We sell ready-to-run 1/12 RC trucks, and broken steering is our most common warranty claim.
We need a steering servo with a built-in servo saver, made under contract for new trucks and as a boxed spare.

1. Volume: 200,000 a year.
2. Cost: at most 6 US dollars each, complete with lead and arm.
3. Steering: 6 kg·cm (0.59 N·m) at stall and 0.12 s for 60° unloaded, both at 6 V.
4. It lies in a chassis pocket 43 mm long and 21 mm wide. A clamp presses on the top edge of its two ends, 34.2 mm above the pocket floor.
5. The output axis is upright, on the pocket's centre line, 10 mm from the middle toward the lead end. A chassis brace leaves a round space only 10 mm across about this axis from 39 mm above the floor upward, apart from the arm's own sweep. The body shell is at 60 mm.
6. The steering link takes a 2.4 mm stud, 12.5 mm from the axis, on a face 44.1 mm above the floor. It must move at least 19 mm from end to end, with under 0.4 mm of free play.
7. Customers fit other arms, so the output needs the standard 25-tooth, 5.9 mm servo spline.
8. When a wheel hits a kerb, the arm must give way at about the stall torque, by at least 15° either way, and return by itself.
9. The receiver gives 4.8 to 6 V and at most 2 A through a three-way JR plug, with a 0.9 to 2.1 ms command pulse. The lead leaves through a slot in the pocket's end, 9 mm wide and open at the top. It must stand a 10 N tug.
10. Mass: at most 55 g.
11. Use is outdoors on dry, dusty ground.
12. The maker moulds plastics and assembles small drives. Its plastic moulds have no side cores, and assembly is by hand with screwdrivers, soldering irons and small presses.

---

## What the link asks of the output

At 12.5 mm, 0.59 N·m is a push of 0.59/0.0125 = 47 N. Moving the link 19 mm takes ±49.5°; I drive ±60°, which gives 2 × 12.5 × sin 60° = 21.7 mm. Hard stops stand at ±70°.

The push acts 7.9 mm above the middle of the upper bearing, and the two bearings are 7.5 mm apart. The upper one therefore carries 47 × 15.4/7.5 = 96 N and the lower one 49 N, before the last gear mesh adds its share.

## A motor that the price allows

A coreless or brushless motor would be quicker, but the 6 dollar limit points to a cored, brushed ferrite motor, 17.1 mm across and 18 mm long. It gives 4 mN·m at stall and 18,000 rpm at 6 V, and draws 1.5 A at stall. The controller stops it by shorting it and never by reversing it, so the receiver's 2 A is not exceeded.

The motor stands upright at the end away from the lead. Lying down, it would take about the same floor area and need a crown or bevel gear to turn the drive upright. Standing, it lets every shaft be parallel and every gear a plain spur gear.

## Getting 213:1 into 20 mm of width

The motor needs about 213:1. At 70% efficiency that gives 0.004 × 213 × 0.7 = 0.60 N·m, and 18,000/213 = 85 rpm, or 0.118 s for 60°.

The room between the walls is about 17.7 mm wide. At module 0.5 the last wheel can have 33 teeth, 17.2 mm over the tips, against an 11-tooth pinion. With three meshes, the other two would have to make 71:1, or 8.4:1 each. That is an 84-tooth wheel, 25 mm across even at module 0.3, so I use four meshes: 10:50, 10:44, 9:29 and 11:33.

The idlers run on two 1.5 mm steel pins. Gears 1 and 3 share one, 11 mm from the output. The third gear's wheel passes the output shaft's collar there with 0.18 mm to spare, so that distance cannot shrink. The second gear's axis falls only 0.5 mm from the motor's. Its hub is therefore hollow and turns over a small hood that covers the motor pinion.

## Plastic where the teeth allow it

The last mesh carries 0.59/0.00825 = 72 N on a 3 mm face. That is 72/(3 × 0.5) = 48 MPa, and with a tooth form factor of about 4 some 190 MPa at the roots. This is too much for plastic, so the third gear is brass, which yields at about 310 MPa, and the output gear steel.

The mesh before it carries about 30 N, and there glass-filled nylon serves, with 46 MPa in its teeth against some 100 MPa when moist. The first gear is acetal, at 43 MPa against a yield of about 65. These two moulded gears save cost. The motor pinion is brass, pressed on the shaft.

The output gear combines teeth, spline, stop lug and a keyed socket. Cutting all of that from bar would take many operations, so it is metal injection moulded, then tapped, and ground only at its two bearings.

## One ball bearing, and a post

The upper seat gets a 6 × 10 × 2.5 mm ball bearing. A second one would cost more and need its own room round the position sensor's shaft. Instead the gear's 5.5 mm bore turns on a 5.44 mm hollow post of the case. With 47 N square to the arm, the eye's push and the mesh together load it with up to 120 N at the ends of travel, or 120/(5.44 × 1.6) = 14 MPa at stall, greased.

The sensor is a potentiometer under the gear. Its slotted shaft springs into a tapered socket, so the feedback has no play and the shaft carries no bearing load.

## Three layers, because the moulds pull straight

A two-part case would still need a separate plate between motor and gears, and that plate's errors would add to the centre distances. I make the plate part of a middle case: a 1.2 mm deck with the motor and potentiometer below and the gears above. Two covers close it.

All three are PBT with 30% glass, with side walls mostly 1.1 to 1.2 mm thick, drafted by 0.6°, or 2° on the bottom cover. The lead leaves at the lower seam, where the middle case and the bottom cover each form part of the notch and no side core is needed. Four 2 × 28 mm screws pass through the lower two layers and form their own thread in the top cover.

## Giving way inside 10 mm

A torsion spring would carry 590 N·mm in bending. In 1.2 mm wire that is 32 × 590/(π × 1.2³) = 3,480 MPa. Wire of 1.6 mm brings it to 1,470 MPa, but two tangs and stops for both directions would have to fit in the same 10 mm.

I choose a face cam. A nylon hub on the spline has four lobes, the acetal arm matches them, and a compression spring presses the arm down. The barrel is 8.5 mm across. The spring, 6.5 mm outside in 1.2 mm wire, presses with 59 N when seated and 113 N after 1.2 mm of lift.

With flanks of one slope (49°) and a friction of 0.2, the arm would start to give at 0.38 N·m and need 0.72 at the end. So the flanks are crowned, and their working slope eases from 56° to 43° as the spring's force grows. At the mid radius of 3.28 mm, with the spring's end rubbing at 2.65 mm:

- start: 59 × (3.28 × tan 67.2° + 0.2 × 2.65) = 0.49 N·m
- end: 113 × (3.28 × tan 54.2° + 0.2 × 2.65) = 0.57 N·m

The give is 18° either way. A step on the central screw then stops the arm with 0.6 mm of the lobes still engaged, so they cannot jump. The cam runs dry, because grease would hold grit.

## Board, lead and plug

The control board lies flat under the motor, soldered to its two tabs. Two prongs of the middle case hold it square while the motor's glue sets. The potentiometer's three 40 mm wires plug into it.

The lead's three cores are soldered to the board and pass through a rubber grommet to a bought JR plug. The closed case squeezes the grommet by a fifth, which is meant to take a tug.

## Assembly and repair

1. Screw the potentiometer under the deck.
2. Join pinion, motor and board, plug the potentiometer in, and glue the motor into its cradle. Solder the lead.
3. From above, fit the pins, first gear, second gear, output gear, third gear and bearing, with grease.
4. Close both covers and drive the four screws.
5. At neutral, fit hub, arm, spring and screw.

The saver comes off with one screw and the gears are then reached with four more. The motor is glued and is not replaceable.

## Check against the brief

- **Cost:** not costed. The brushed motor, two moulded gears and single ball bearing serve it. Quotes and assembly times for 200,000 a year are still to be gathered.
- **Torque and speed:** 0.60 N·m and 0.118 s by calculation, with almost no margin and an assumed efficiency; to be tested. The time leaves out run-up and gear drag, which take more than the 0.002 s to spare, so the speed is missed: it needs a stronger, faster motor within 2 A.
- **Pocket:** met; the case is 42.5 × 20.5 mm at its widest, and its end shoulders are at 34.2 mm.
- **Brace and shell:** met; the case ends at 38.5 mm, the barrel is 8.5 mm across and the screw's head is at 53.8 mm.
- **Link position and travel:** met, 12.5 mm out on a face at 44.1 mm, with 21.7 mm of travel. The eye's drafted hole narrows from 2.45 to 2.37 mm, so a 2.4 mm stud is a light press at the top.
- **Free play:** an estimated 1.2° in the gears, or 0.26 mm at the link, plus about 0.06 mm from the lower bearing's clearance. That makes 0.32 mm of the 0.4 allowed, or 0.37 with the post at its smallest; to be measured.
- **Spline:** met, 25 teeth on 5.9 mm; another arm can't use the saver's screw, whose shoulder is 10.6 mm long, so a plain M2.5 × 6 screw must be packed with each servo. It isn't in the model yet.
- **Saver:** 18° of give is met. The release torque is to be tested, since it follows the friction. So is the return, for which about 59 × (3.28 × tan 44.6° − 0.2 × 2.65) = 160 N·mm is left. The arm starts to yield below stall torque, so the steering goes soft above about 40 N at the link; staying firm to 47 N needs steeper flanks, at the cost of some give, since the spring's wire has no stress to spare. After 18° the gears take the rest of the blow, and what their teeth then bear has to be worked out.
- **Supply and pulse:** the plug and the current are met, with 1.5 A plus about 10 mA. Following the pulse is missed: the controller's position program is still to be written, and the model doesn't have it. It has to turn 0.9 to 2.1 ms into ±60° and settle there without hunting in the gears' 1.2° of play.
- **Lead:** the slot is met, since the grommet is 7 mm wide there. The tug isn't shown: only friction in a neck 1.3 mm long holds the lead, and that grip is to be calculated and tested.
- **Mass:** the parts add up to roughly 53 g, above the 48.5 g aimed at and close to the limit; to be weighed.
- **Dust:** to be tested. Neither seams nor shaft are sealed, and the bearing is open. Water will get in. A shielded bearing and a shaft seal have to be added.

Other weak spots: the saver spring reaches about 1,200 MPa at full lift, close to its wire's limit. The plastic gears stand stalls when cool, but not endless reversals at stall; how many they survive, and what heat takes from the acetal, must be settled before release. A stalled motor turns 6 × 1.5 = 9 W into heat in a closed plastic case. So I set a limit for the controller's program: when the output has stood still short of the commanded angle for 1 s, the motor gets at most a third of its voltage until the output reaches that angle or is commanded to turn back. This leaves 2 V × 0.5 A = 1 W but only about 0.2 N·m to hold the wheels. The program is still unwritten, and before release a jammed servo must be shown to stay safely cool with it.

design.py (build123d, millimetres) builds the pieces and their assembly, and ends with product, the parts list, where each made piece names the folder of its shop programs. Its other words: bodies: what moves as one, the first standing still; joins: how the copies of a body hold; joints: a tree, each at 0 in the pose drawn; holds_by: the pair that keeps a setting, or hand, or load; stops: copies that meet at the end of a range; couples: gears, screws, belts and cables; followers: pushed along until they touch; springs: their two ends; cables: drawn only; order: each copy with the way it comes from, and how far; show: about six seconds of the product at work; stands: false if it is held, hung or bolted down; mounted: what a wall, door or bench holds; part_of: the larger machine; yearly: how many are made in a year; spec: the ratings, loads, sizes and flows of such a product; turn: leaves its place by turning; drives: what moves each axis; tools: tool points with their payload; tolerances: datums, sizes and fits that matter, by piece. Part 1 of 2:

FILE: design.py
"""Digital steering servo for RC cars, 6 kg cm, without mounting tabs, with its servo saver and lead."""

from collections import namedtuple
from math import acos, asin, atan, cos, degrees, hypot, pi, radians, sin, tan

from build123d import *


# ---- Case, outside. Its three mouldings share one origin, on the floor under the middle of the case.
LENGTH, WIDTH, CORNER = 42, 20, 1  # at the upper seam
LOWER_SEAM, UPPER_SEAM, SHOULDER, TOP = 3.2, 24.7, 34.2, 37.5
SEAM_BEVEL = 0.25
DRAFT, STEEP_DRAFT, SHUT_OFF, SPLINE_DRAFT = 0.6, 2, 3, 0.3  # degrees
FLARE = (UPPER_SEAM - LOWER_SEAM) * tan(radians(DRAFT))  # by which the lower seam stands out
ROOF_FOOT_X, ROOF_X0, ROOF_X1, ROOF_WIDTH = -19.4, -16.8, -2.9, 18  # raised roof over the idlers
LABEL_X0, LABEL_X1, LABEL_WIDTH, LABEL_DEPTH = -15.6, -3.7, 16.4, 0.3
DIMPLE_X, DIMPLE_D = -7.3, 2.2
PLATEAU_X0, PLATEAU_X1, PLATEAU_BEVEL = -1, 18, 0.7  # flat top round the output
KNEE_X, KNEE_Z = 18.9, 35.2  # foot of the slope at the cable end
GROOVE_DEPTH, BAY_X, BAY_D, PIP_X, PIP_D = 0.4, -0.7, 4.6, -0.1, 1.6
OUTPUT_X = 10
CONE_FOOT_D, CONE_TOP_D, CONE_HEIGHT, CONE_BLEND = 12.8, 10.2, 1, 1
RELIEF_DEPTH, RELIEF_R = 0.7, 2.9  # under the four corners

# ---- Case, inside
WALL, COVER_WALL, RIB = 1.2, 1.1, 0.9
CEILING, DECK = 36.1, 23.2
UNDER_DECK = DECK - WALL
LIP, LIP_HEIGHT, LIP_PLAY = 0.6, 0.6, 0.04
SCREW_X, SCREW_Y, BOSS_R, FOOT_BOSS_R = 18.4, 7.4, 2, 3.2
CORNERS = [(i * SCREW_X, j * SCREW_Y) for i in (-1, 1) for j in (-1, 1)]
TAPPER_D, TAPPER_PITCH, PILOT_D, CLEARANCE_D = 2, 0.63, 1.7, 2.4  # thread-forming screws
PILOT_MOUTH = PILOT_D + 0.05  # a cored pilot hole narrows inward
CASE_SCREW_L, CASE_HEAD_D, CASE_HEAD_H, CASE_SCREW_Z, PILOT_DEPTH = 28, 3.5, 1.3, 2.1, 8.5
LEAD_IN, INNER_ROUND = 0.3, 0.4  # chamfer at a hole's mouth, and round at a pocket's floor

# ---- Gear train, 213:1. shift: the pinion's profile shift; stout: what its teeth gain in thickness, and the wheel's lose.
# At stall, with all the load on one tip, the acetal pinion bears 43 MPa and the nylon one 46. The contact ratios are 1.38 and more,
# and stay above 1.05 with the play pushed apart and the seats at their limits. The output has 1.2 degrees of play.
Mesh = namedtuple("Mesh", "module pinion wheel shift backlash stout")
MESH_1, MESH_3, MESH_4 = Mesh(0.3, 10, 50, 0.4, 0.06, 0.03), Mesh(0.5, 9, 29, 0.45, 0.04, 0.09), Mesh(0.5, 11, 33, 0.35, 0.03, 0)
SPAN_1, SPAN_2, SPAN_4 = (mesh.module * (mesh.pinion + mesh.wheel) / 2 for mesh in (MESH_1, MESH_3, MESH_4))
TEETH_2 = 10, 44  # both are moulded, and take the module that fills the span of mesh 3
MESH_2 = Mesh(2 * SPAN_2 / sum(TEETH_2), *TEETH_2, 0.4, 0.06, 0.03)
PRESSURE_ANGLE = 20
CENTRE_X = OUTPUT_X - SPAN_4  # pin of gears 1 and 3
END_X = CENTRE_X - SPAN_2  # pin of gear 2
MOTOR_X = CENTRE_X - SPAN_1
PIN_D, PIN_TOP, CENTRE_PIN_L, END_PIN_L = 1.5, 36, 14, 10
PIN_BOSS_D, PIN_POST_D, PIN_PLAY, END_PLAY = 3.4, 3.8, 0.01, 0.2  # the pins are trapped between deck and cover
PLASTIC_BORE, BRASS_BORE = 1.54, 1.53  # running fits of the idlers
# The four meshes lie one above the other. Faces that pass each other keep 0.2 or more when the gears have floated together.
WHEEL_1, WHEEL_2, PINION_FACE_3, WHEEL_3 = 1, 2.3, 3, 3.6  # face widths, from the deck up
GAP_1, GAP_2, GAP_3 = 0.45, 0.4, 0.35  # between them
FILM, FLOAT = 0.05, 0.1  # end play under each idler, and over each stack
GEAR_1_Z = DECK + 0.3  # undersides
GEAR_2_Z = GEAR_1_Z + WHEEL_1 + GAP_1
GEAR_3_Z = OUTPUT_Z = GEAR_2_Z + WHEEL_2 + GAP_2
PINION_3, WHEEL_4 = PINION_FACE_3 + GAP_3, PINION_FACE_3
GEAR_1_H = GEAR_3_Z - FILM - GEAR_1_Z
GEAR_2_H = GEAR_3_Z + PINION_3 + WHEEL_3 + END_PLAY - GEAR_2_Z
CUP_D, CUP_BORE, CUP_DEPTH, CUP_H, CUP_BOSS_Z = 10.6, 8.7, 4.2, 5.5, 3.4  # tall hub of gear 2, and the foot of its bore
GATE_R1, GATE_R2, WELL_D, WELL_DEPTH = 3, 5.8, 1.8, 0.4  # wells that sink the gates' scars under gears 1 and 2
SPIGOT_D, SPIGOT_GRIP, SPIGOT_L = 4.5, 0.03, 3  # on which the wheel of gear 3 is pressed
RING_D0, RING_D1, RING_DEPTH = 7.9, 12.4, 1.6  # cored underside of the output gear
COLLAR_D, JOURNAL_D, JOURNAL_DEPTH, JOURNAL_PLAY = 6.6, 5.5, 2.2, 0.06
THRUST_D, THRUST_FLAT = 7.4, 3.05  # the deck's post that carries the output gear; its flat clears gear 1
LUG_R, LUG_D, LUG_H, STOP_ANGLE, TRAVEL, BUTTRESS_L = 6.3, 2, 2.6, 70, 60, 5
SPLINE_TEETH, SPLINE_D, SPLINE_ROOT, SPLINE_L, SPLINE_TOP = 25, 5.9, 5.4, 2.2, 41.6  # section of the standard 25T servo spline
THREAD_D, THREAD_PITCH, THREAD_DEPTH, TAP_DRILL, TAP_DRILL_DEPTH = 2.5, 0.45, 5.5, 2.05, 7  # M2.5
CENTRE_SEAT, END_SEAT, JOURNAL_TOP = GEAR_1_Z - FILM, GEAR_2_Z + CUP_BOSS_Z - FILM, OUTPUT_Z + JOURNAL_DEPTH - 0.3
BEARING_BORE, BEARING_D, BEARING_W, BEARING_SPLIT = 6, 10, 2.5, 8  # MR106
BEARING_SEAT_D = BEARING_BORE + 0.005  # k5
BEARING_Z, SEAT_CHAMFER = TOP - BEARING_W, 0.2  # the chamfer leads the bearing onto the shaft
HOOD_D, HOOD_CEILING, HOOD_TOP, HOOD_OPENING = 7, 25.2, 26.3, 15.7  # over the motor pinion; the opening clears gear 1

# ---- Motor, potentiometer and board
MOTOR_D, MOTOR_L, MOTOR_CAP, MOTOR_Z = 17.1, 18, 2, 21.5  # MOTOR_Z: its front face
NOSE_D, NOSE_H, TAIL_D, TAIL_H, SHAFT_D, SHAFT_L = 5, 1.5, 4.4, 1.2, 1.5, 3.4
NOSE_HOLE, NOSE_HOLE_TOP = NOSE_D + 0.02, MOTOR_Z + NOSE_H + 0.1
TAB_Y, TAB_W, TAB_T, TAB_L = 5.6, 1.2, 0.3, 1.6
PINION_L, PINION_BORE = 1.7, 1.48
CRADLE_DEPTH, CRADLE_X, GLUE_GAP = 9, MOTOR_X + 5, 0.05
POT_L, POT_W, POT_H, BUSH_D, BUSH_H, BUSH_HOLE = 10, 11, 5, 4.4, 2.5, 4.5
POT_SHAFT_D, POT_FLATS, POT_SHAFT_L, POT_FLAT_L = 3, 2, 10.5, 3.8
# The shaft is slotted. The socket springs the tips of its prongs in by 0.05 each, with 1.2 N, and is clear everywhere else:
# the feedback has no play, and the shaft floats in the gear sideways and endways.
POT_SLOT_W, POT_SLOT_L = 0.6, 3.2
POT_SOCKET, POT_SOCKET_DEPTH = (3.5, 2.15), 3.2  # at its mouth
POT_LEG_X, POT_LEG_PITCH, POT_LEG_L, POCKET_DEPTH = 3.6, 2.5, 2, 3.5
POT_SCREW_X, POT_SCREW_L, POT_COLLAR_D, POT_CLAMP = 3, 5, 6, 0.15  # the boss is short, so that the collar clamps
BOARD_T, BOARD_L, BOARD_W, BOARD_WIDE_L, BOARD_TONGUE = 0.8, 35.6, 16, 29.8, 7.6
BOARD_TOP = MOTOR_Z - MOTOR_L
TAIL_HOLE, TAB_HOLE = 4.6, 1.5
PAD_X, PAD_PITCH = 15.4, 2  # the lead's pads
LEDGE_XS, LEDGE_REACH, LEDGE_GAP = (-13.6, 12.5), 1, 0.3  # ribs that catch the board's edges in a knock
GUIDE_T, GUIDE_Z, GUIDE_PLAY, GUIDE_LEAD = 0.8, 1.6, 0.1, 0.4  # two prongs that clock board and motor while the glue is wet
SH_X, SH_Y, SH_PITCH = 12.75, 4.1, 1  # JST SH socket for the potentiometer's plug
SH_SOCKET, SH_NOSE, SH_MATED = (2.9, 5, 4.25), (1.8, 4, 3), 6.3

# ---- Servo saver. Hub and arm share one origin, at the foot of the hub.
SAVER_Z, BARREL_D, BARREL_TOP = 39.7, 8.5, 10.5
# Four V lobes whose crowned helical flanks lie face on face when seated. Their slope eases as the spring's force grows, so the arm gives
# at about the stall torque all the way, and they bring it back. They run dry, so that no grit sticks.
GIVE, LIFT = 18, 1.2  # degrees by which a blow turns the arm, and its lift there: all that this spring has room for
LOBES, CAM_Z, OVERLAP, TIP_GAP = 4, 2.2, 0.6, 0.1  # CAM_Z: the valleys; OVERLAP: what still engages at full lift
CAM_H = LIFT + OVERLAP + 2 * TIP_GAP
CAM_BORE, HUB_CLEAR_D = 4.6, BARREL_D + 0.6  # hole inside the hub's lobes, and the arm's room round the hub
SLEEVE_D = CAM_BORE - 0.3  # a sleeve round the arm's bore ties its lobes together, and runs clear in that hole
CAM_R, FLANK_R = (CAM_BORE + BARREL_D) / 4, 3.5  # the flanks' mid radius, and their crown there
SOCKET_DEPTH = SPLINE_TOP - SAVER_Z
COLLAR_Z = 12.5
SEAT_Z, SEAT_D = 4.6, 6.8  # spring pocket
BLOCK_Y, BLOCK_HIGH, BLOCK_LOW, BLOCK_ROUND = 6.2, 9.7, 7.4, 1.4  # block that leads from the barrel down to the arm
ARM_Z0, ARM_Z1, ARM_ROOT_W, ARM_NECK_W = 1.4, 4.4, 6.4, 4.8
ARM_ROUND, ARM_BLEND, HEEL = 0.5, 0.9, 1
REACH, EYE_D, EYE_Z0 = 12.5, 6.2, 0.4
EYE_HOLE = 2.4  # for the steering link's ball stud or shoulder screw
# The spring is preset to solid, which it never reaches again.
SPRING_D, SPRING_WIRE = 6.5, 1.2  # a wire of 1 would not hold the stall torque
SPRING_COILS, SPRING_FREE, END_STOCK = 3.15, 9.2, 0.03  # END_STOCK: the last cut on each ground end
SPRING_L = COLLAR_Z - SEAT_Z
SAVER_COLLAR_D, SAVER_HEAD_D, SAVER_HEAD_H, COLLAR_T = 6.5, 4.6, 1.6, 0.5
RECESS_L, RECESS_W, RECESS_DEPTH = 2.6, 0.6, 1.2  # cross recess
# The screw's thick shank guides the spring, and its step ends the lift before the coils close; the arm runs on the thin one.
STEP_D, STEP_L, SHOULDER_D, SHOULDER_L, ARM_BORE = 3.8, SPRING_L - LIFT, 3, COLLAR_Z - SOCKET_DEPTH, 3.12
SAVER_SCREW_L, UNDERCUT_D = SHOULDER_L + 4.5, 2  # the undercut lets the shoulder seat on the spline's end

# ---- Lead, grommet and plug
CORE_D, LEAD_Z = 1.2, 2.7
POT_WIRE_D = 0.8
# The potentiometer's wires are 40 long, so that they reach the board outside the case. Their loop: the middle wire, and its heading.
SERVICE_LOOP = [((9.5, -3.5, 9.6), 190), ((5.5, -3.7, 9), 180), ((2, 0.2, 10.3), 90), ((5.5, SH_Y, 12.2), 0), ((9.8, SH_Y, 13), 0)]
NECK_W, NECK_H, NECK_L, FLANGE, NOSE_L = 5.4, 2.8, WALL + 0.1, 0.8, 3.5  # grommet
SQUEEZE = 0.5  # by which its neck is larger than the notch: a fifth of the rubber, which grips the lead
END_WALL_X = LENGTH / 2 + FLARE - WALL / 2
PLUG_L, PLUG_W, PLUG_T, PLUG_REAR, PLUG_BEVEL, PLUG_PITCH, PLUG_PIN = 14, 8, 2.7, 4.8, 0.7, 2.54, 0.64  # JR servo plug
CONTACT_W, CONTACT_X0, CONTACT_Z, CONTACT_L = 1.7, 1.5, -0.1, 11.7
PLUG_AT, PLUG_HEADING, PLUG_ROLL = (37.3, -47, 1.85), -35, 7
# The lead's four curls: the middle core at each quarter turn, and the heading of the ribbon there.
CURLS = [((32.5, -1.5, 2), 0), ((37.5, -6.5, 8), 12), ((31, -10, 13.7), 25), ((25, -13.5, 8), 20),
         ((30, -15, 0.8), 15), ((37, -15, 5.5), 18), ((32.5, -17.5, 12.3), 20), ((26.5, -23, 7), 10),
         ((32.5, -27.5, 0.8), 0), ((39.5, -30.5, 6), -7), ((34.5, -30.5, 13), -15), ((28, -31, 7.3), -18),
         ((32.5, -35, 0.9), -20), ((37.5, -40, 6.2), -25), ((32, -39.5, 12.4), -30), ((26, -37, 6.7), -32),
         ((30.5, -42.3, 1), -35)]

UP = (Align.CENTER, Align.CENTER, Align.MIN)
DOWN = (Align.CENTER, Align.CENTER, Align.MAX)


def level(z):
    return Plane.XY.offset(z)


def drafted(plan, height, angle, mode=Mode.ADD):
    """Extrudes a level sketch up or down, with its sides leaning in."""
    with BuildPart() as solid:
        extrude(plan, abs(height), dir=(0, 0, height))
        sides = solid.faces().filter_by(lambda face: abs(face.normal_at().Z) < 0.1)
        draft(sides, Plane(plan.face().center(), z_dir=(0, 0, height)), angle)
    add(solid.part, mode=mode)


def peg(d, z0, z1, at=((0, 0),), draft=DRAFT, mode=Mode.ADD):
    """Round bosses or cored holes along z: d across at z0, narrowing toward z1."""
    height = abs(z1 - z0)
    with Locations(*[Location((x, y, z0), (0 if z1 > z0 else 180, 0, 0)) for x, y in at]):
        if draft:
            Cone(d / 2, d / 2 - height * tan(radians(draft)), height, align=UP, mode=mode)
        else:
            Cylinder(d / 2, height, align=UP, mode=mode)


def lead_in(d, z, way, at=((0, 0),), size=LEAD_IN):
    """Chamfers the mouth of a hole that runs up (way 1) or down (way -1) from z."""
    peg(d + 2 * size, z, z + way * size * 1.2, at, 45, Mode.SUBTRACT)


def rib(x, y, length, width, z_tip, z_root, draft=DRAFT, mode=Mode.ADD):
    """A straight rib or notch, length by width at its tip, widening toward its root."""
    grow = 2 * abs(z_root - z_tip) * tan(radians(draft))
    with BuildSketch(level(z_root)) as root:
        with Locations((x, y)):
            Rectangle(length + grow, width + grow)
    drafted(root.sketch, z_tip - z_root, draft, mode)


def disc(z, d):
    with BuildSketch(level(z)) as plan:
        Circle(d / 2)
    return plan.sketch


def outline(z, grow=0):
    with BuildSketch(level(z)) as plan:
        RectangleRounded(LENGTH + 2 * grow, WIDTH + 2 * grow, CORNER + grow)
    return plan.sketch


def corner_patches(z, r):
    """Four squares that reach from beyond the corners to r inside each case screw."""
    with BuildSketch(level(z)) as plan:
        with GridLocations(2 * (SCREW_X + r), 2 * (SCREW_Y + r), 2, 2):
            RectangleRounded(4 * r, 4 * r, r)
    return plan.sketch


def room(z, inset, boss_r):
    """The plan of the room inside the walls, less the four screw bosses."""
    with BuildSketch(level(z)) as plan:
        Rectangle(LENGTH - 2 * inset, WIDTH - 2 * inset)
        add(corner_patches(0, boss_r), mode=Mode.SUBTRACT)
        fillet([v for v in plan.vertices() if abs(v.X) > SCREW_X + 0.1 or abs(v.Y) > SCREW_Y + 0.1], INNER_ROUND + 0.2)
    return plan.sketch


def hollow(plan, depth, angle):
    """Cores a drafted pocket up or down from a level sketch, with a round corner at its floor."""
    with BuildPart() as core:
        drafted(plan, depth, angle)
        fillet(core.edges().group_by(Axis.Z)[-1 if depth > 0 else 0], INNER_ROUND)
    add(core.part, mode=Mode.SUBTRACT)


def skyline(under):
    """The top cover from the side, or what lies a wall's thickness under it."""
    with BuildSketch(Plane.XZ) as side:
        Polygon((-LENGTH / 2, UPPER_SEAM - 1), (LENGTH / 2, UPPER_SEAM - 1), (LENGTH / 2, SHOULDER - under),
                (KNEE_X - under * 0.6, KNEE_Z - under * 0.75), (PLATEAU_X1 - under * 0.6, TOP - under),
                (PLATEAU_X0, TOP - under), (-LENGTH / 2, SHOULDER - under), align=None)
    return side.sketch


def raised_roof(wall, top):
    """Foot and top of the raised roof, or of the room in it."""
    with BuildSketch(level(SHOULDER - wall - 0.3)) as foot:
        with Locations(((ROOF_FOOT_X + ROOF_X1 + wall / 2) / 2, 0)):
            RectangleRounded(ROOF_X1 - ROOF_FOOT_X + 0.4 - wall / 2, ROOF_WIDTH + 0.3 - 2 * wall, 0.5)
    with BuildSketch(level(top)) as crown:
        with Locations(((ROOF_X0 + ROOF_X1 + wall / 2) / 2, 0)):
            RectangleRounded(ROOF_X1 - ROOF_X0 - wall / 2, ROOF_WIDTH - 2 * wall, 0.5)
    return [foot.sketch, crown.sketch]


def make_top_cover():
    output, pins = [(OUTPUT_X, 0)], [(CENTRE_X, 0), (END_X, 0)]
    with BuildPart() as gear_room:
        drafted(room(UPPER_SEAM, COVER_WALL, BOSS_R), TOP - UPPER_SEAM, DRAFT)
        extrude(skyline(TOP - CEILING), WIDTH, both=True, mode=Mode.INTERSECT)
        fillet(gear_room.edges().filter_by(lambda edge: edge.bounding_box().min.Z > UPPER_SEAM + 1), INNER_ROUND)
        with BuildPart():
            loft(raised_roof(COVER_WALL, CEILING))
            extrude(corner_patches(UPPER_SEAM, BOSS_R + 0.2), TOP, mode=Mode.SUBTRACT)
    with BuildPart() as cover:
        drafted(outline(UPPER_SEAM), TOP - UPPER_SEAM, DRAFT)
        chamfer(cover.edges().group_by(Axis.Z)[0], SEAM_BEVEL)
        chamfer(cover.edges().group_by(Axis.Z)[-1], PLATEAU_BEVEL)
        extrude(skyline(0), WIDTH, both=True, mode=Mode.INTERSECT)
        # cross groove with its bay and pip, then the raised roof with its label recess and dimple
        rib((ROOF_X1 + PLATEAU_X0) / 2 - 1, 0, PLATEAU_X0 - ROOF_X1 + 2, WIDTH, TOP - GROOVE_DEPTH, TOP, 10, Mode.SUBTRACT)
        peg(BAY_D, TOP, TOP - GROOVE_DEPTH, [(BAY_X, 0)], 10, Mode.SUBTRACT)
        peg(PIP_D, TOP - GROOVE_DEPTH, TOP, [(PIP_X, 0)], 10)
        loft(raised_roof(0, TOP))
        rib((LABEL_X0 + LABEL_X1) / 2, 0, LABEL_X1 - LABEL_X0, LABEL_WIDTH, TOP - LABEL_DEPTH, TOP, 10, Mode.SUBTRACT)
        peg(DIMPLE_D, TOP - LABEL_DEPTH, TOP - 2 * LABEL_DEPTH, [(DIMPLE_X, 0)], 30, Mode.SUBTRACT)
        with Locations((OUTPUT_X, 0, TOP)):
            Cone(CONE_FOOT_D / 2, CONE_TOP_D / 2, CONE_HEIGHT, align=UP)
        fillet(cover.edges().filter_by(GeomType.CIRCLE).filter_by(lambda edge: edge.radius > BEARING_D / 2), CONE_BLEND)
        add(gear_room.part, mode=Mode.SUBTRACT)
        # bearing seat, whose shoulder touches the outer ring only
        peg(BEARING_D + 2 * WALL, CEILING, BEARING_Z, output, STEEP_DRAFT)
        # two ribs that stop the output gear's lug, each with a buttress behind it
        stop_x, stop_z = OUTPUT_X + LUG_R * cos(radians(STOP_ANGLE)) - LUG_D / 2 - WALL / 2, OUTPUT_Z + WHEEL_4 + 0.5
        for side in (-1, 1):
            inner, outer = BEARING_D / 2 + 0.3, WIDTH / 2 - COVER_WALL + 0.2
            rib(stop_x, side * (inner + outer) / 2, WALL, outer - inner, stop_z, CEILING)
            rib(stop_x - BUTTRESS_L / 2, side * LUG_R * sin(radians(STOP_ANGLE)), BUTTRESS_L, RIB, stop_z, CEILING)
        peg(BEARING_D, BEARING_Z, TOP, output, 0, Mode.SUBTRACT)
        lead_in(BEARING_D, BEARING_Z, 1, output)
        peg(BEARING_SPLIT + 0.6, TOP, TOP + END_PLAY, output, 0, Mode.SUBTRACT)
        peg(BEARING_BORE + 0.5, TOP, TOP + CONE_HEIGHT, output, STEEP_DRAFT, Mode.SUBTRACT)
        # sockets of the two gear pins, and the pilot holes of the case screws
        for pin, gear_top in zip(pins, (GEAR_3_Z + PINION_3 + SPIGOT_L, GEAR_2_Z + GEAR_2_H)):
            peg(PIN_POST_D, CEILING, gear_top + FLOAT, [pin], STEEP_DRAFT)
            peg(PIN_D + PIN_PLAY, gear_top, PIN_TOP + END_PLAY, [pin], 0, Mode.SUBTRACT)
            lead_in(PIN_D + PIN_PLAY, gear_top + FLOAT, 1, [pin])
        peg(PILOT_MOUTH, UPPER_SEAM, UPPER_SEAM + PILOT_DEPTH, CORNERS, DRAFT, Mode.SUBTRACT)
        lead_in(PILOT_D, UPPER_SEAM, 1, CORNERS)
    return cover.part


def hood_opening(mode=Mode.ADD):
    rib(CENTRE_X, 0, HOOD_OPENING, WIDTH, DECK, END_SEAT, SHUT_OFF, mode)


def grommet_notch(z, length=2 * WALL, mode=Mode.SUBTRACT):
    """The notch in the end wall, from the lower seam to z."""
    rib(END_WALL_X - WALL + length / 2, 0, length, NECK_W, z, LOWER_SEAM, SHUT_OFF + 1, mode)


def make_middle_case():
    output, motor, centre, end = [(OUTPUT_X, 0)], [(MOTOR_X, 0)], [(CENTRE_X, 0)], [(END_X, 0)]
    inside = WIDTH / 2 - WALL + FLARE
    with BuildPart() as hood:
        # it roofs the motor pinion, carries the end pin, and is open toward gear 1
        peg(HOOD_D, DECK, HOOD_TOP, motor)
        peg(PIN_POST_D, HOOD_TOP, END_SEAT, end)
        hood_opening(Mode.SUBTRACT)
    with BuildPart() as cradle:
        peg(MOTOR_D + 2 * WALL + 0.1, UNDER_DECK, UNDER_DECK - CRADLE_DEPTH, motor)
        rib(CRADLE_X + RIB / 2, 0, RIB, 2 * inside + 0.4, UNDER_DECK - CRADLE_DEPTH, UNDER_DECK)
        rib(CRADLE_X + MOTOR_D / 2, 0, MOTOR_D, 2 * inside + 0.4, UNDER_DECK - CRADLE_DEPTH, UNDER_DECK, mode=Mode.INTERSECT)
        peg(MOTOR_D + 2 * GLUE_GAP + 0.2, UNDER_DECK - CRADLE_DEPTH, MOTOR_Z, motor, DRAFT, Mode.SUBTRACT)
    with BuildPart() as post:
        peg(THRUST_D, DECK, OUTPUT_Z - FLOAT, output)
        rib(OUTPUT_X - THRUST_FLAT - 1, 0, 2, THRUST_D, DECK, OUTPUT_Z, mode=Mode.SUBTRACT)
    with BuildPart() as guides:
        # a rib over each edge of the board runs on past it as a prong with a lead-in
        ledge, edge, back = BOARD_W / 2 - LEDGE_REACH, BOARD_W / 2 + GUIDE_PLAY, inside - 0.08
        rib(OUTPUT_X, 0, GUIDE_T, WIDTH, GUIDE_Z, UNDER_DECK)
        with BuildSketch(across(OUTPUT_X)):
            Polygon((ledge, UNDER_DECK), (ledge + 0.2, BOARD_TOP + END_PLAY), (edge, BOARD_TOP + END_PLAY), (edge + 0.01, BOARD_TOP - BOARD_T),
                    (edge + GUIDE_LEAD, GUIDE_Z), (back - 0.05, GUIDE_Z), (back, LOWER_SEAM), (inside + 0.2, LOWER_SEAM),
                    (inside + 0.2, UNDER_DECK), align=None)
            mirror(about=Plane.YZ)
        extrude(amount=RIB, both=True, mode=Mode.INTERSECT)
    with BuildPart() as case:
        drafted(outline(LOWER_SEAM, FLARE), UPPER_SEAM - LOWER_SEAM, DRAFT)
        rims = case.edges().group_by(Axis.Z)
        chamfer(rims[0] + rims[-1], SEAM_BEVEL)
        # lip that sets the top cover, gear well, and the room under the deck
        inset = COVER_WALL + LIP_PLAY
        drafted(room(UPPER_SEAM, inset, BOSS_R + LIP_PLAY), LIP_HEIGHT, STEEP_DRAFT)
        hollow(room(UPPER_SEAM + LIP_HEIGHT, inset + LIP, BOSS_R + LIP_PLAY + LIP), DECK - UPPER_SEAM - LIP_HEIGHT, DRAFT)
        hollow(room(LOWER_SEAM, WALL - FLARE, BOSS_R), UNDER_DECK - LOWER_SEAM, DRAFT)
        # motor: cradle, seat and pilot hole
        add(cradle.part)
        peg(MOTOR_D / 2, UNDER_DECK, MOTOR_Z, motor, STEEP_DRAFT)
        add(hood.part)
        peg(NOSE_HOLE, MOTOR_Z, NOSE_HOLE_TOP, motor, 0, Mode.SUBTRACT)
        peg(NOSE_HOLE, NOSE_HOLE_TOP, HOOD_CEILING, motor, SHUT_OFF, Mode.SUBTRACT)
        lead_in(NOSE_HOLE, MOTOR_Z, 1, motor)
        # sockets of the gear pins
        peg(PIN_BOSS_D, DECK, CENTRE_SEAT, centre, STEEP_DRAFT)
        peg(PIN_POST_D, UNDER_DECK, MOTOR_Z, centre, STEEP_DRAFT)
        for pin, mouth, length in ((centre, CENTRE_SEAT, CENTRE_PIN_L), (end, END_SEAT, END_PIN_L)):
            peg(PIN_D + PIN_PLAY, mouth, PIN_TOP - length, pin, 0, Mode.SUBTRACT)
            lead_in(PIN_D + PIN_PLAY, mouth, -1, pin, 0.2)
        # thrust face and journal of the output gear, round the potentiometer's shaft
        add(post.part)
        peg(JOURNAL_D - JOURNAL_PLAY, OUTPUT_Z - FLOAT, JOURNAL_TOP, output, 0)
        peg(BUSH_HOLE, UNDER_DECK, UNDER_DECK + BUSH_H + 0.3, output, DRAFT, Mode.SUBTRACT)
        peg(POT_SHAFT_D + 0.5, UNDER_DECK, JOURNAL_TOP, output, DRAFT, Mode.SUBTRACT)
        # potentiometer pocket and its screw boss
        rib(OUTPUT_X, 0, POT_L + 2 * RIB + 0.2, POT_W + 2 * RIB + 0.2, UNDER_DECK - POCKET_DEPTH, UNDER_DECK)
        peg(2 * BOSS_R + 0.2, UNDER_DECK, UNDER_DECK - POT_H + POT_CLAMP, [(POT_SCREW_X, 0)])
        rib(OUTPUT_X, 0, POT_L + 0.1, POT_W + 0.1, UNDER_DECK, UNDER_DECK - POT_H, mode=Mode.SUBTRACT)
        lead_in(BUSH_HOLE, UNDER_DECK, 1, output)
        peg(PILOT_MOUTH, UNDER_DECK - POT_H, UNDER_DECK + 0.5, [(POT_SCREW_X, 0)], DRAFT, Mode.SUBTRACT)
        # guides of the board, notch for the grommet, and screw holes cored from both ends
        add(guides.part)
        for side in (-1, 1):
            rib(OUTPUT_X, side * (POT_W / 2 + RIB + ledge) / 2, RIB, WALL, UNDER_DECK - POCKET_DEPTH, UNDER_DECK)
        grommet_notch(LEAD_Z + NECK_H / 2)
        for mouth in (LOWER_SEAM, UPPER_SEAM):
            peg(CLEARANCE_D, mouth, (LOWER_SEAM + UPPER_SEAM) / 2, CORNERS, DRAFT, Mode.SUBTRACT)
    return case.part


def make_bottom_cover():
    inset = WALL - FLARE
    with BuildPart() as cover:
        drafted(outline(LOWER_SEAM, FLARE), -LOWER_SEAM, STEEP_DRAFT)
        chamfer(cover.edges().group_by(Axis.Z)[-1], SEAM_BEVEL)
        fillet(cover.edges().group_by(Axis.Z)[0], 0.3)
        for patch in corner_patches(0, RELIEF_R).faces():
            drafted(patch, RELIEF_DEPTH, 50, Mode.SUBTRACT)
        hollow(room(LOWER_SEAM, inset, FOOT_BOSS_R), COVER_WALL - LOWER_SEAM, STEEP_DRAFT)
        # lips that set it in the middle case: one along each side, one at the motor end, two beside the grommet
        lip_x, lip_y = (size / 2 - inset - LIP_PLAY - LIP / 2 - 0.02 for size in (LENGTH, WIDTH))
        lip_top, lip_from, lip_to = LOWER_SEAM + LIP_HEIGHT, CRADLE_X + 2, OUTPUT_X - 2
        rib(-lip_x, 0, LIP, 6, lip_top, COVER_WALL)
        rib(-lip_x - LIP / 2, 0, LIP, 6, LOWER_SEAM, COVER_WALL)  # ties the lip to the wall
        for side in (-1, 1):
            for y, top in ((lip_y, lip_top), (lip_y + LIP / 2, LOWER_SEAM)):
                rib((lip_from + lip_to) / 2, side * y, lip_to - lip_from, LIP, top, COVER_WALL)
            rib(lip_x, side * (SCREW_Y - BOSS_R - 0.9), LIP, 1.4, lip_top, COVER_WALL)
            for x in LEDGE_XS:  # ledges under the board
                rib(x, side * (BOARD_W / 2 + 0.2), RIB, 2 * LEDGE_REACH + 0.4, BOARD_TOP - BOARD_T - LEDGE_GAP, COVER_WALL, STEEP_DRAFT)
        grommet_notch(LEAD_Z - NECK_H / 2)
        peg(CASE_HEAD_D + 0.3, RELIEF_DEPTH, CASE_SCREW_Z, CORNERS, STEEP_DRAFT, Mode.SUBTRACT)
        peg(CLEARANCE_D - 0.1, CASE_SCREW_Z, LOWER_SEAM, CORNERS, DRAFT, Mode.SUBTRACT)
    return cover.part


def toothing(mesh, wheel):
    """Teeth, profile shift and thinning of a mesh's wheel or pinion."""
    if wheel:
        return mesh.wheel, -mesh.shift, mesh.backlash / 2 + mesh.stout
    return mesh.pinion, mesh.shift, mesh.backlash / 2 - mesh.stout


def tip_radius(mesh, wheel):
    count, shift, _ = toothing(mesh, wheel)
    return mesh.module * (count / 2 + 1 + shift)


def teeth(z, mesh, wheel, mate):
    """Involute outline with round roots. Toward the mate (degrees) a pinion has a tooth, a wheel a gap."""
    module, (count, shift, thinning) = mesh.module, toothing(mesh, wheel)
    alpha, pitch = radians(PRESSURE_ANGLE), module * count / 2
    base, root, tip = pitch * cos(alpha), pitch - (1.25 - shift) * module, tip_radius(mesh, wheel)
    foot = root + module / 4
    thickness = module * (pi / 2 + 2 * shift * tan(alpha)) - thinning

    def half(r):
        roll = acos(min(base / r, 1))
        return thickness / (2 * pitch) + tan(alpha) - alpha - tan(roll) + roll

    def at(r, angle):
        return r * cos(angle), r * sin(angle)

    radii, step = [foot + (tip - foot) * k / 5 for k in range(6)], 2 * pi / count
    with BuildSketch(level(z)) as plan:
        with BuildLine():
            for k in range(count):
                a = radians(mate) + step * (k + wheel / 2)
                Spline(*[at(r, a - half(r)) for r in radii])
                Line(at(tip, a - half(tip)), at(tip, a + half(tip)))
                Spline(*[at(r, a + half(r)) for r in reversed(radii)])
                ThreePointArc(at(foot, a + half(foot)), at(root, a + step / 2), at(foot, a + step - half(foot)))
        make_face()
    return plan.sketch


def spline(z):
    """The standard servo spline: 25 teeth, 5.9 across."""
    flank = [(SPLINE_ROOT, -0.42), (SPLINE_D, -0.1), (SPLINE_D, 0.1), (SPLINE_ROOT, 0.42)]
    with BuildSketch(level(z)) as plan:
        Polygon(*[Vector(d / 2, 0).rotate(Axis.Z, 360 * (k + part) / SPLINE_TEETH)
                  for k in range(SPLINE_TEETH) for d, part in flank], align=None)
    return plan.sketch


def flatted(z, d, flats):
    """The potentiometer's shaft with its two flats, or its socket."""
    with BuildSketch(level(z)) as plan:
        Circle(d / 2)
        Rectangle(2 * d, flats, mode=Mode.INTERSECT)
    return plan.sketch


def make_motor_pinion():
    with BuildPart() as pinion:
        extrude(teeth(0, MESH_1, False, 0), PINION_L)
        peg(PINION_BORE, 0, PINION_L, draft=0, mode=Mode.SUBTRACT)
    return pinion.part


def make_first_gear():
    with BuildPart() as gear:
        extrude(teeth(0, MESH_1, True, 180), WHEEL_1)
        extrude(teeth(WHEEL_1, MESH_2, False, 180), GEAR_1_H - WHEEL_1)
        peg(PLASTIC_BORE, 0, GEAR_1_H, draft=0, mode=Mode.SUBTRACT)
        lead_in(PLASTIC_BORE, 0, 1)
        peg(WELL_D, 0, WELL_DEPTH, [(0, GATE_R1)], 30, Mode.SUBTRACT)
    return gear.part


def make_second_gear():
    with BuildPart() as gear:
        extrude(teeth(0, MESH_2, True, 0), WHEEL_2)
        peg(CUP_D, WHEEL_2, CUP_H)
        fillet(gear.edges().filter_by(lambda edge: edge.is_closed), INNER_ROUND)
        extrude(teeth(CUP_H, MESH_3, False, 0), GEAR_2_H - CUP_H)
        hollow(disc(0, CUP_BORE), CUP_DEPTH, DRAFT)
        peg(PIN_BOSS_D, CUP_DEPTH, CUP_BOSS_Z, draft=STEEP_DRAFT)
        peg(PLASTIC_BORE, 0, GEAR_2_H, draft=0, mode=Mode.SUBTRACT)
        lead_in(PLASTIC_BORE, CUP_BOSS_Z, 1)
        peg(WELL_D, 0, WELL_DEPTH, [(0, GATE_R2)], 30, Mode.SUBTRACT)
    return gear.part


def make_third_pinion():
    with BuildPart() as pinion:
        extrude(teeth(0, MESH_4, False, 0), PINION_3)
        peg(SPIGOT_D + SPIGOT_GRIP, PINION_3, PINION_3 + SPIGOT_L, draft=0)
        chamfer(pinion.edges().group_by(Axis.Z)[-1], LEAD_IN)
        peg(BRASS_BORE, 0, PINION_3 + SPIGOT_L, draft=0, mode=Mode.SUBTRACT)
        lead_in(BRASS_BORE, 0, 1)
    return pinion.part


def make_third_wheel():
    with BuildPart() as wheel:
        extrude(teeth(0, MESH_3, True, 180), WHEEL_3)
        peg(SPIGOT_D, 0, WHEEL_3, draft=0, mode=Mode.SUBTRACT)
        lead_in(SPIGOT_D, 0, 1)
        lead_in(SPIGOT_D, WHEEL_3, -1)
    return wheel.part


def make_output_gear():
    shoulder, top = BEARING_Z - OUTPUT_Z, SPLINE_TOP - OUTPUT_Z
    with BuildPart() as gear:
        extrude(teeth(0, MESH_4, True, 180), WHEEL_4)
        peg(RING_D1, 0, RING_DEPTH, draft=STEEP_DRAFT, mode=Mode.SUBTRACT)
        peg(RING_D0, RING_DEPTH, 0, draft=STEEP_DRAFT)
        peg(LUG_D, WHEEL_4, WHEEL_4 + LUG_H, [(LUG_R, 0)])
        peg(COLLAR_D, WHEEL_4, shoulder)
        peg(BEARING_SEAT_D, shoulder, top - SPLINE_L, draft=0)
        chamfer(gear.edges().group_by(Axis.Z)[-1], SEAT_CHAMFER)
        with BuildPart() as splined:
            drafted(spline(top - SPLINE_L - SEAT_CHAMFER), SPLINE_L + SEAT_CHAMFER, SPLINE_DRAFT)
            peg(SPLINE_D + 2 * SPLINE_L, top - SPLINE_L - LEAD_IN, top, draft=45, mode=Mode.INTERSECT)
        # below: the bore for the deck's journal and the socket for the potentiometer; above: the saver screw's thread
        peg(JOURNAL_D, 0, JOURNAL_DEPTH, draft=0, mode=Mode.SUBTRACT)
        lead_in(JOURNAL_D, 0, 1)
        extrude(flatted(JOURNAL_DEPTH, *POT_SOCKET), POT_SOCKET_DEPTH, taper=SHUT_OFF, mode=Mode.SUBTRACT)
        peg(TAP_DRILL, top, top - TAP_DRILL_DEPTH, draft=0, mode=Mode.SUBTRACT)
        peg(THREAD_D, top, top - THREAD_DEPTH, draft=0, mode=Mode.SUBTRACT)
    return gear.part


def cam_flank():
    """Angles and rises up a flank. Unrolled at mid radius, it is two arcs that meet where it is steepest; each gives half the lift."""
    run = CAM_R * radians(GIVE)
    steepest = atan(LIFT / run) + asin(hypot(run, LIFT) / (4 * FLANK_R))
    points = []
    for k in range(-4, 5):
        rise = CAM_H * k / 8
        aside = FLANK_R * (sin(steepest) - sin(acos(cos(steepest) + abs(rise) / FLANK_R)))
        points.append((90 / LOBES + degrees(aside / CAM_R) * (1 if k > 0 else -1), CAM_H / 2 + rise))
    return points


def cam_crown():
    """All that lies under the cam face. One lobe points along the arm, so that no notch lies at a corner of the arm's root."""
    up = cam_flank()
    down = [(360 / LOBES - angle, rise) for angle, rise in reversed(up)]
    with BuildPart() as lobe:
        valley, tip, middle = [(-up[0][0], 0), up[0]], [up[-1], down[0]], len(up) // 2
        for stretch in (valley, up[:middle + 1], up[middle:], tip, down[:middle + 1], down[middle:]):
            for angle, rise in stretch:
                with BuildSketch(Plane.XZ.rotated((0, 0, angle))):
                    with Locations((1, 0)):
                        Rectangle(BARREL_D, CAM_Z + rise, align=Align.MIN)
            loft()
    with BuildPart() as crown:
        with PolarLocations(0, LOBES, -90 + 180 / LOBES):
            add(lobe.part)
    return crown.part


def hub_room():
    """What the hub sweeps under the arm. It stands clear of the arm's tips, so that only the flanks bear, and rounds the arm's heel."""
    foot, mouth = HUB_CLEAR_D / 2, ARM_Z0 - 0.01
    with BuildPart() as swept:
        add(cam_crown())
        peg(2 * BARREL_D, 0, CAM_Z + TIP_GAP)
        with BuildSketch(Plane.XZ) as section:
            Polygon((0, 0), (foot + 2 * HEEL, 0), (foot + 2 * HEEL, mouth), (foot, mouth),
                    (foot - (SEAT_Z - ARM_Z0) * tan(radians(SHUT_OFF)), SEAT_Z), (0, SEAT_Z), align=None)
            fillet(section.vertices().sort_by_distance((foot, mouth))[0], HEEL)
        revolve(axis=Axis.Z, mode=Mode.INTERSECT)
        peg(SLEEVE_D, SEAT_Z, CAM_Z + TIP_GAP, mode=Mode.SUBTRACT)
    return swept.part


def make_saver_hub():
    with BuildPart() as hub:
        add(cam_crown())
        peg(BARREL_D, 0, CAM_Z + CAM_H - TIP_GAP, mode=Mode.INTERSECT)
        peg(CAM_BORE, SEAT_Z, SOCKET_DEPTH, mode=Mode.SUBTRACT)
        drafted(spline(0), SOCKET_DEPTH, SPLINE_DRAFT, Mode.SUBTRACT)
        lead_in(SPLINE_ROOT, 0, 1)
    return hub.part


def make_saver_arm():
    eye, root, waist = [(0, -REACH)], -BARREL_D / 5, ARM_Z0 + ARM_ROUND
    with BuildPart() as lever:  # block and arm in one, with flush sides
        with BuildSketch(level(ARM_Z0)):
            Polygon((-ARM_ROOT_W / 2, root), (-ARM_NECK_W / 2, -REACH), (ARM_NECK_W / 2, -REACH), (ARM_ROOT_W / 2, root), align=None)
        extrude(amount=BARREL_TOP - ARM_Z0, taper=DRAFT)
        with BuildSketch(Plane.YZ) as side:
            knee, armpit = (-BLOCK_Y, BLOCK_LOW), (-BLOCK_Y - 0.05, ARM_Z1)
            Polygon((0, BLOCK_HIGH), (-BARREL_D / 3, BLOCK_HIGH), knee, armpit, (-REACH, ARM_Z1), (-REACH, ARM_Z0), (0, ARM_Z0), align=None)
            for corner, radius in ((knee, BLOCK_ROUND), (armpit, ARM_ROUND), ((-BARREL_D / 3, BLOCK_HIGH), BLOCK_ROUND)):
                fillet(side.vertices().sort_by_distance(corner)[0], radius)
        extrude(amount=ARM_ROOT_W, both=True, mode=Mode.INTERSECT)
        flanks = lever.faces().filter_by(lambda face: abs(face.normal_at().X) > 0.9)
        fillet([edge for edge in flanks.edges() if edge.bounding_box().min.Z > waist], ARM_BLEND)
        fillet(lever.edges().group_by(Axis.Z)[0].filter_by(lambda edge: edge.length > REACH / 2), ARM_ROUND)
    with BuildPart() as boss:
        peg(EYE_D, waist, ARM_Z1, eye)
        peg(EYE_D, waist, EYE_Z0, eye)
        rims = boss.edges().group_by(Axis.Z)
        fillet(rims[0] + rims[-1], ARM_ROUND)
    with BuildPart() as arm:
        add(lever.part)
        add(boss.part)
        peg(BARREL_D - 0.05, CAM_Z, BARREL_TOP)
        peg(SEAT_D + 2 * (BARREL_TOP - SEAT_Z) * tan(radians(DRAFT)), BARREL_TOP, SEAT_Z, mode=Mode.SUBTRACT)
        peg(ARM_BORE, ARM_Z0, SEAT_Z, draft=0, mode=Mode.SUBTRACT)
        add(hub_room(), mode=Mode.SUBTRACT)
        peg(EYE_HOLE + 0.05, EYE_Z0, ARM_Z1, eye, mode=Mode.SUBTRACT)
    return arm.part


def saver_screw_section(rolled=True):
    """Half the screw's section from the tip to the crown, after or before its thread and undercut are rolled."""
    blank, tip, run_out = (THREAD_D - 0.65 * THREAD_PITCH) / 2, -SAVER_SCREW_L, -SHOULDER_L - THREAD_PITCH
    if rolled:
        end = [(THREAD_D / 2, tip + THREAD_PITCH), (THREAD_D / 2, run_out), (UNDERCUT_D / 2, run_out), (UNDERCUT_D / 2, -SHOULDER_L)]
    else:
        end = [(blank, tip + THREAD_PITCH), (blank, -SHOULDER_L)]
    crown, rim = (SAVER_HEAD_D / 2, SAVER_HEAD_H), (SAVER_COLLAR_D / 2, COLLAR_T)
    with BuildSketch() as section:
        Polygon((0, tip), (blank - 0.2, tip), *end, (SHOULDER_D / 2, -SHOULDER_L), (SHOULDER_D / 2, -STEP_L), (STEP_D / 2, -STEP_L),
                (STEP_D / 2, 0), (SAVER_COLLAR_D / 2, 0), rim, (SAVER_HEAD_D / 2, COLLAR_T), crown, (0, SAVER_HEAD_H), align=None)
        for corner, radius in ((crown, 0.6 * SAVER_HEAD_H), (rim, COLLAR_T / 2), ((STEP_D / 2, 0), 0.2)):
            fillet(section.vertices().sort_by_distance(corner)[0], radius)
    return section.sketch


def recess():
    with BuildSketch(level(SAVER_HEAD_H)) as cross:
        Rectangle(RECESS_L, RECESS_W)
        Rectangle(RECESS_W, RECESS_L)
    return cross.sketch


def make_saver_screw():
    with BuildPart() as screw:
        with BuildSketch(Plane.XZ):
            add(saver_screw_section())
        revolve(axis=Axis.Z)
        extrude(recess(), -RECESS_DEPTH, mode=Mode.SUBTRACT)
    return screw.part


def make_saver_spring():
    with BuildPart() as spring:
        peg(SPRING_D, END_STOCK, END_STOCK + SPRING_L, draft=0)
        peg(SPRING_D - 2 * SPRING_WIRE, END_STOCK, END_STOCK + SPRING_L, draft=0, mode=Mode.SUBTRACT)
    return spring.part


def across(x):
    """A plane square to the lead."""
    return Plane.YZ.offset(x)


def lead_slot(x):
    """The grommet's passage for the three cores."""
    with BuildSketch(across(x)) as slot:
        SlotOverall(3 * CORE_D + 0.1, CORE_D + 0.1)
    return slot.sketch


def make_grommet():
    neck = NECK_L / 2
    with BuildPart() as grommet:
        with BuildSketch(across(-neck)):
            Rectangle(NECK_W + SQUEEZE, NECK_H + SQUEEZE)
        extrude(amount=NECK_L)
        with BuildSketch(across(-neck)):  # inner flange
            Rectangle(NECK_W + 2 * FLANGE + 0.2, NECK_H)
        extrude(amount=-FLANGE)
        with BuildSketch(across(neck)):  # outer flange
            RectangleRounded(NECK_W + 2 * FLANGE, NECK_H + 1.2, 0.6)
        extrude(amount=FLANGE)
        with BuildSketch(across(neck + FLANGE)):  # nose that eases the bend
            RectangleRounded(NECK_W + 0.5, NECK_H + 0.5, 1.2)
        extrude(amount=NOSE_L, taper=SHUT_OFF)
        extrude(lead_slot(0), 2 * NOSE_L, both=True, mode=Mode.SUBTRACT)
    return grommet.part


WAYS = (-1, 0, 1)  # of the lead: signal, supply, ground; of the potentiometer: supply, wiper, ground
MOTOR_TABS = [(MOTOR_X, side * TAB_Y) for side in (-1, 1)]


def board_plan():
    """The board's outline: its corners are cut back round the screw bosses."""
    with BuildSketch() as plan:
        Rectangle(BOARD_WIDE_L, BOARD_W)
        Rectangle(BOARD_L, BOARD_TONGUE)
        inner = [v for v in plan.vertices() if abs(v.X) < BOARD_L / 2 - 1 and abs(v.Y) < BOARD_W / 2 - 1]
        fillet(inner, 1)
    return plan.sketch


def make_control_board():
    """It is fitted upside down, with the bridge toward the bottom cover."""
    with BuildPart() as board:
        extrude(board_plan(), BOARD_T)
        for d, places in ((TAIL_HOLE, [(MOTOR_X, 0)]), (TAB_HOLE, MOTOR_TABS)):
            peg(d, 0, BOARD_T, [(x, -y) for x, y in places], 0, Mode.SUBTRACT)
    return board.part


# ---- Bought parts


def make_motor():
    with BuildPart() as motor:
        Cylinder(MOTOR_D / 2, MOTOR_L - MOTOR_CAP, align=DOWN)
        fillet(motor.edges().group_by(Axis.Z)[-1], 0.8)
        peg(MOTOR_D - 0.8, MOTOR_CAP - MOTOR_L, -MOTOR_L, draft=0)  # brush cap
        peg(NOSE_D, 0, NOSE_H, draft=0)
        chamfer(motor.edges().group_by(Axis.Z)[-1], LEAD_IN)
        peg(TAIL_D, -MOTOR_L, -MOTOR_L - TAIL_H, draft=0)
        with Locations((0, -TAB_Y, -MOTOR_L), (0, TAB_Y, -MOTOR_L)):
            Box(TAB_W, TAB_T, TAB_L, align=DOWN)
        peg(SHAFT_D + 0.04, NOSE_H, -MOTOR_L, draft=0, mode=Mode.SUBTRACT)
    return motor.part


def make_motor_shaft():
    with BuildPart() as shaft:
        peg(SHAFT_D, 0.05 - MOTOR_L, SHAFT_L, draft=0)
        chamfer(shaft.edges().group_by(Axis.Z)[-1], 0.15)
    return shaft.part


def make_potentiometer():
    with BuildPart() as pot:
        Box(POT_L, POT_W, POT_H, align=DOWN)
        fillet(pot.edges().filter_by(Axis.Z), 0.8)
        peg(BUSH_D, 0, BUSH_H, draft=0)
        with Locations(*[(POT_LEG_X, way * POT_LEG_PITCH, -POT_H) for way in WAYS]):
            Box(0.3, 1, POT_LEG_L, align=DOWN)
        peg(POT_SHAFT_D + 0.05, BUSH_H, -POT_H / 2, draft=0, mode=Mode.SUBTRACT)
    return pot.part


def make_potentiometer_shaft():
    with BuildPart() as shaft:
        peg(POT_SHAFT_D, 0.05 - POT_H / 2, POT_SHAFT_L - POT_FLAT_L, draft=0)
        extrude(flatted(POT_SHAFT_L - POT_FLAT_L, POT_SHAFT_D, POT_FLATS), POT_FLAT_L)
        chamfer(shaft.edges().group_by(Axis.Z)[-1], LEAD_IN)
        with Locations((0, 0, POT_SHAFT_L)):
            Box(POT_SHAFT_D + 1, POT_SLOT_W, POT_SLOT_L, align=DOWN, mode=Mode.SUBTRACT)
    return shaft.part


def plug_nose(play, mode):
    """The nose of the JST SH plug with its two keys, or its room in the socket."""
    thick, wide, deep = SH_NOSE
    with BuildSketch(level(SH_SOCKET[2])) as plan:
        Rectangle(thick + play, wide + play)
        with Locations((thick / 2, -wide / 2 + 0.3), (thick / 2, wide / 2 - 0.3)):
            Rectangle(0.5 + play, 0.6 + play)
    extrude(plan.sketch, -deep - play, mode=mode)


def make_potentiometer_socket():
    with BuildPart() as socket:
        Box(*SH_SOCKET, align=UP)
        plug_nose(0.04, Mode.SUBTRACT)
    return socket.part


def make_potentiometer_plug():
    thick, wide, high = SH_SOCKET
    with BuildPart() as plug:
        with Locations((0, 0, high)):
            Box(thick - 0.1, wide, SH_MATED - high, align=UP)
        plug_nose(0, Mode.ADD)
        peg(POT_WIRE_D + 0.05, SH_MATED, high, [(0, way * SH_PITCH) for way in WAYS], 0, Mode.SUBTRACT)
    return plug.part


def ring(bore, outside):
    with BuildPart() as race:
        peg(outside, 0, BEARING_W, draft=0)
        peg(bore, 0, BEARING_W, draft=0, mode=Mode.SUBTRACT)
        chamfer(race.edges().filter_by(GeomType.CIRCLE), 0.1)
    return race.part


def make_bearing_inner_ring():
    return ring(BEARING_BORE, BEARING_SPLIT - 0.6)


def make_bearing_outer_ring():
    return ring(BEARING_SPLIT - 0.54, BEARING_D)


def pin(length):
    with BuildPart() as dowel:
        peg(PIN_D, 0, length, draft=0)
        chamfer(dowel.edges().filter_by(GeomType.CIRCLE), 0.15)
    return dowel.part


def make_centre_pin():
    return pin(CENTRE_PIN_L)


def make_end_pin():
    return pin(END_PIN_L)


def pan_screw(d, length, head_d, head_h, collar_d=0):
    """A cross-recessed pan head screw."""
    with BuildPart() as screw:
        peg(head_d, 0, head_h, draft=0)
        fillet(screw.edges().group_by(Axis.Z)[-1], head_h * 0.6)
        if collar_d:
            with BuildPart() as collar:
                peg(collar_d, 0, COLLAR_T, draft=0)
                fillet(collar.edges().group_by(Axis.Z)[-1], COLLAR_T / 2)
        peg(d, 0, -length, draft=0)
        chamfer(screw.edges().group_by(Axis.Z)[0], d / 8)
        with BuildPart(mode=Mode.SUBTRACT):
            with Locations((0, 0, head_h)):
                Box(head_d, d / 4, head_h, align=DOWN)
                Box(d / 4, head_d, head_h, align=DOWN)
            peg(head_d * 0.55, head_h, head_h * 0.2, draft=30, mode=Mode.INTERSECT)
    return screw.part


def make_case_screw():
    return pan_screw(TAPPER_D, CASE_SCREW_L, CASE_HEAD_D, CASE_HEAD_H)

def make_potentiometer_screw():
    return pan_screw(TAPPER_D, POT_SCREW_L, CASE_HEAD_D, SAVER_HEAD_H, POT_COLLAR_D)


ALONG = (Align.MIN, Align.CENTER, Align.CENTER)


def make_plug_housing():
    with BuildPart() as plug:
        with Locations((PLUG_REAR, 0, 0)):
            Box(PLUG_L - PLUG_REAR, PLUG_W - 0.2, PLUG_T - 0.1, align=ALONG)
        chamfer(plug.edges().filter_by(Axis.X).group_by(Axis.Z)[-1], PLUG_BEVEL)  # the bevels key it in the receiver
        Box(PLUG_REAR, PLUG_W, PLUG_T + 0.1, align=ALONG)
        with Locations(*[(0, k * PLUG_PITCH, CONTACT_Z) for k in WAYS]):
            Box(CONTACT_X0 + CONTACT_L, CONTACT_W + 0.04, CONTACT_W + 0.04, align=ALONG, mode=Mode.SUBTRACT)
            Box(PLUG_L, PLUG_PIN + 0.3, PLUG_PIN + 0.3, align=ALONG, mode=Mode.SUBTRACT)
            with Locations((PLUG_L / 2 + 1, 0, -PLUG_T / 2)):  # latch windows
                Box(3, CONTACT_W - 0.3, PLUG_T / 2, mode=Mode.SUBTRACT)
    return plug.part


def make_plug_contact():
    with BuildPart() as contact:
        Box(CONTACT_L, CONTACT_W, CONTACT_W, align=ALONG)
        with BuildSketch(across(0)):  # crimp barrel
            Circle(CORE_D / 2 + 0.05)
        extrude(amount=3, mode=Mode.SUBTRACT)
        with BuildSketch(across(CONTACT_L)):  # socket for a square pin
            Rectangle(PLUG_PIN, PLUG_PIN)
        extrude(amount=-6, mode=Mode.SUBTRACT)
    return contact.part


PLUG = Location(PLUG_AT) * Rot(0, 0, PLUG_HEADING) * Rot(PLUG_ROLL, 0, 0)


def lead_core(way):
    """One core of the ribbon: from its pad, through the grommet and four curls, into its contact."""
    ahead = Vector(1, 0, 0)
    nose = Vector(END_WALL_X + WALL + NOSE_L, 0, LEAD_Z)
    mouth = PLUG * Pos(0, way * PLUG_PITCH, CONTACT_Z)
    last = Plane(PLUG).x_dir
    middle = [nose - ahead * 6, nose, *[Vector(point) for point, _ in CURLS], PLUG.position, PLUG.position + last * 8]
    under_board = BOARD_TOP - BOARD_T - CORE_D / 2
    points = [(Vector(PAD_X - 1, way * PAD_PITCH, under_board), ahead), (Vector(BOARD_L / 2 - 0.5, way * (CORE_D + 0.2), under_board), ahead),
              (Vector(END_WALL_X - WALL, way * CORE_D, LEAD_Z), ahead), (nose + Vector(0, way * CORE_D, 0), ahead)]
    for k, (point, heading) in enumerate(CURLS, 2):
        along = ((middle[k + 1] - middle[k - 1]) * 6 - (middle[k + 2] - middle[k - 2])).normalized()
        aside = Vector(0, 1, 0).rotate(Axis.Z, heading)
        points.append((Vector(point) + (aside - along * aside.dot(along)).normalized() * way * CORE_D, along))
    points += [(mouth.position, last), ((mouth * Pos(CONTACT_X0 + 2.5, 0, 0)).position, last)]
    return [["case", [round(v, 2) for v in point], [round(v, 3) for v in along]] for point, along in points]


def pot_wire(way):
    """One of the potentiometer's wires: from its leg, round the service loop, into the plug."""
    down = Vector(0, 0, -1)
    leg = Vector(OUTPUT_X + POT_LEG_X, -way * POT_LEG_PITCH, UNDER_DECK - POT_H - POT_LEG_L)
    mouth = Vector(SH_X, SH_Y + way * SH_PITCH, BOARD_TOP + SH_MATED)
    points = [(leg, down)]
    for point, heading in SERVICE_LOOP:
        along, aside = (axis.rotate(Axis.Z, heading) for axis in (Vector(1, 0, 0), Vector(0, 1, 0)))
        points.append((Vector(point) + aside * way * SH_PITCH, along))
    points += [(mouth, down), (mouth + down * 2, down)]
    return [["case", [round(v, 2) for v in point], [round(v, 3) for v in along]] for point, along in points]
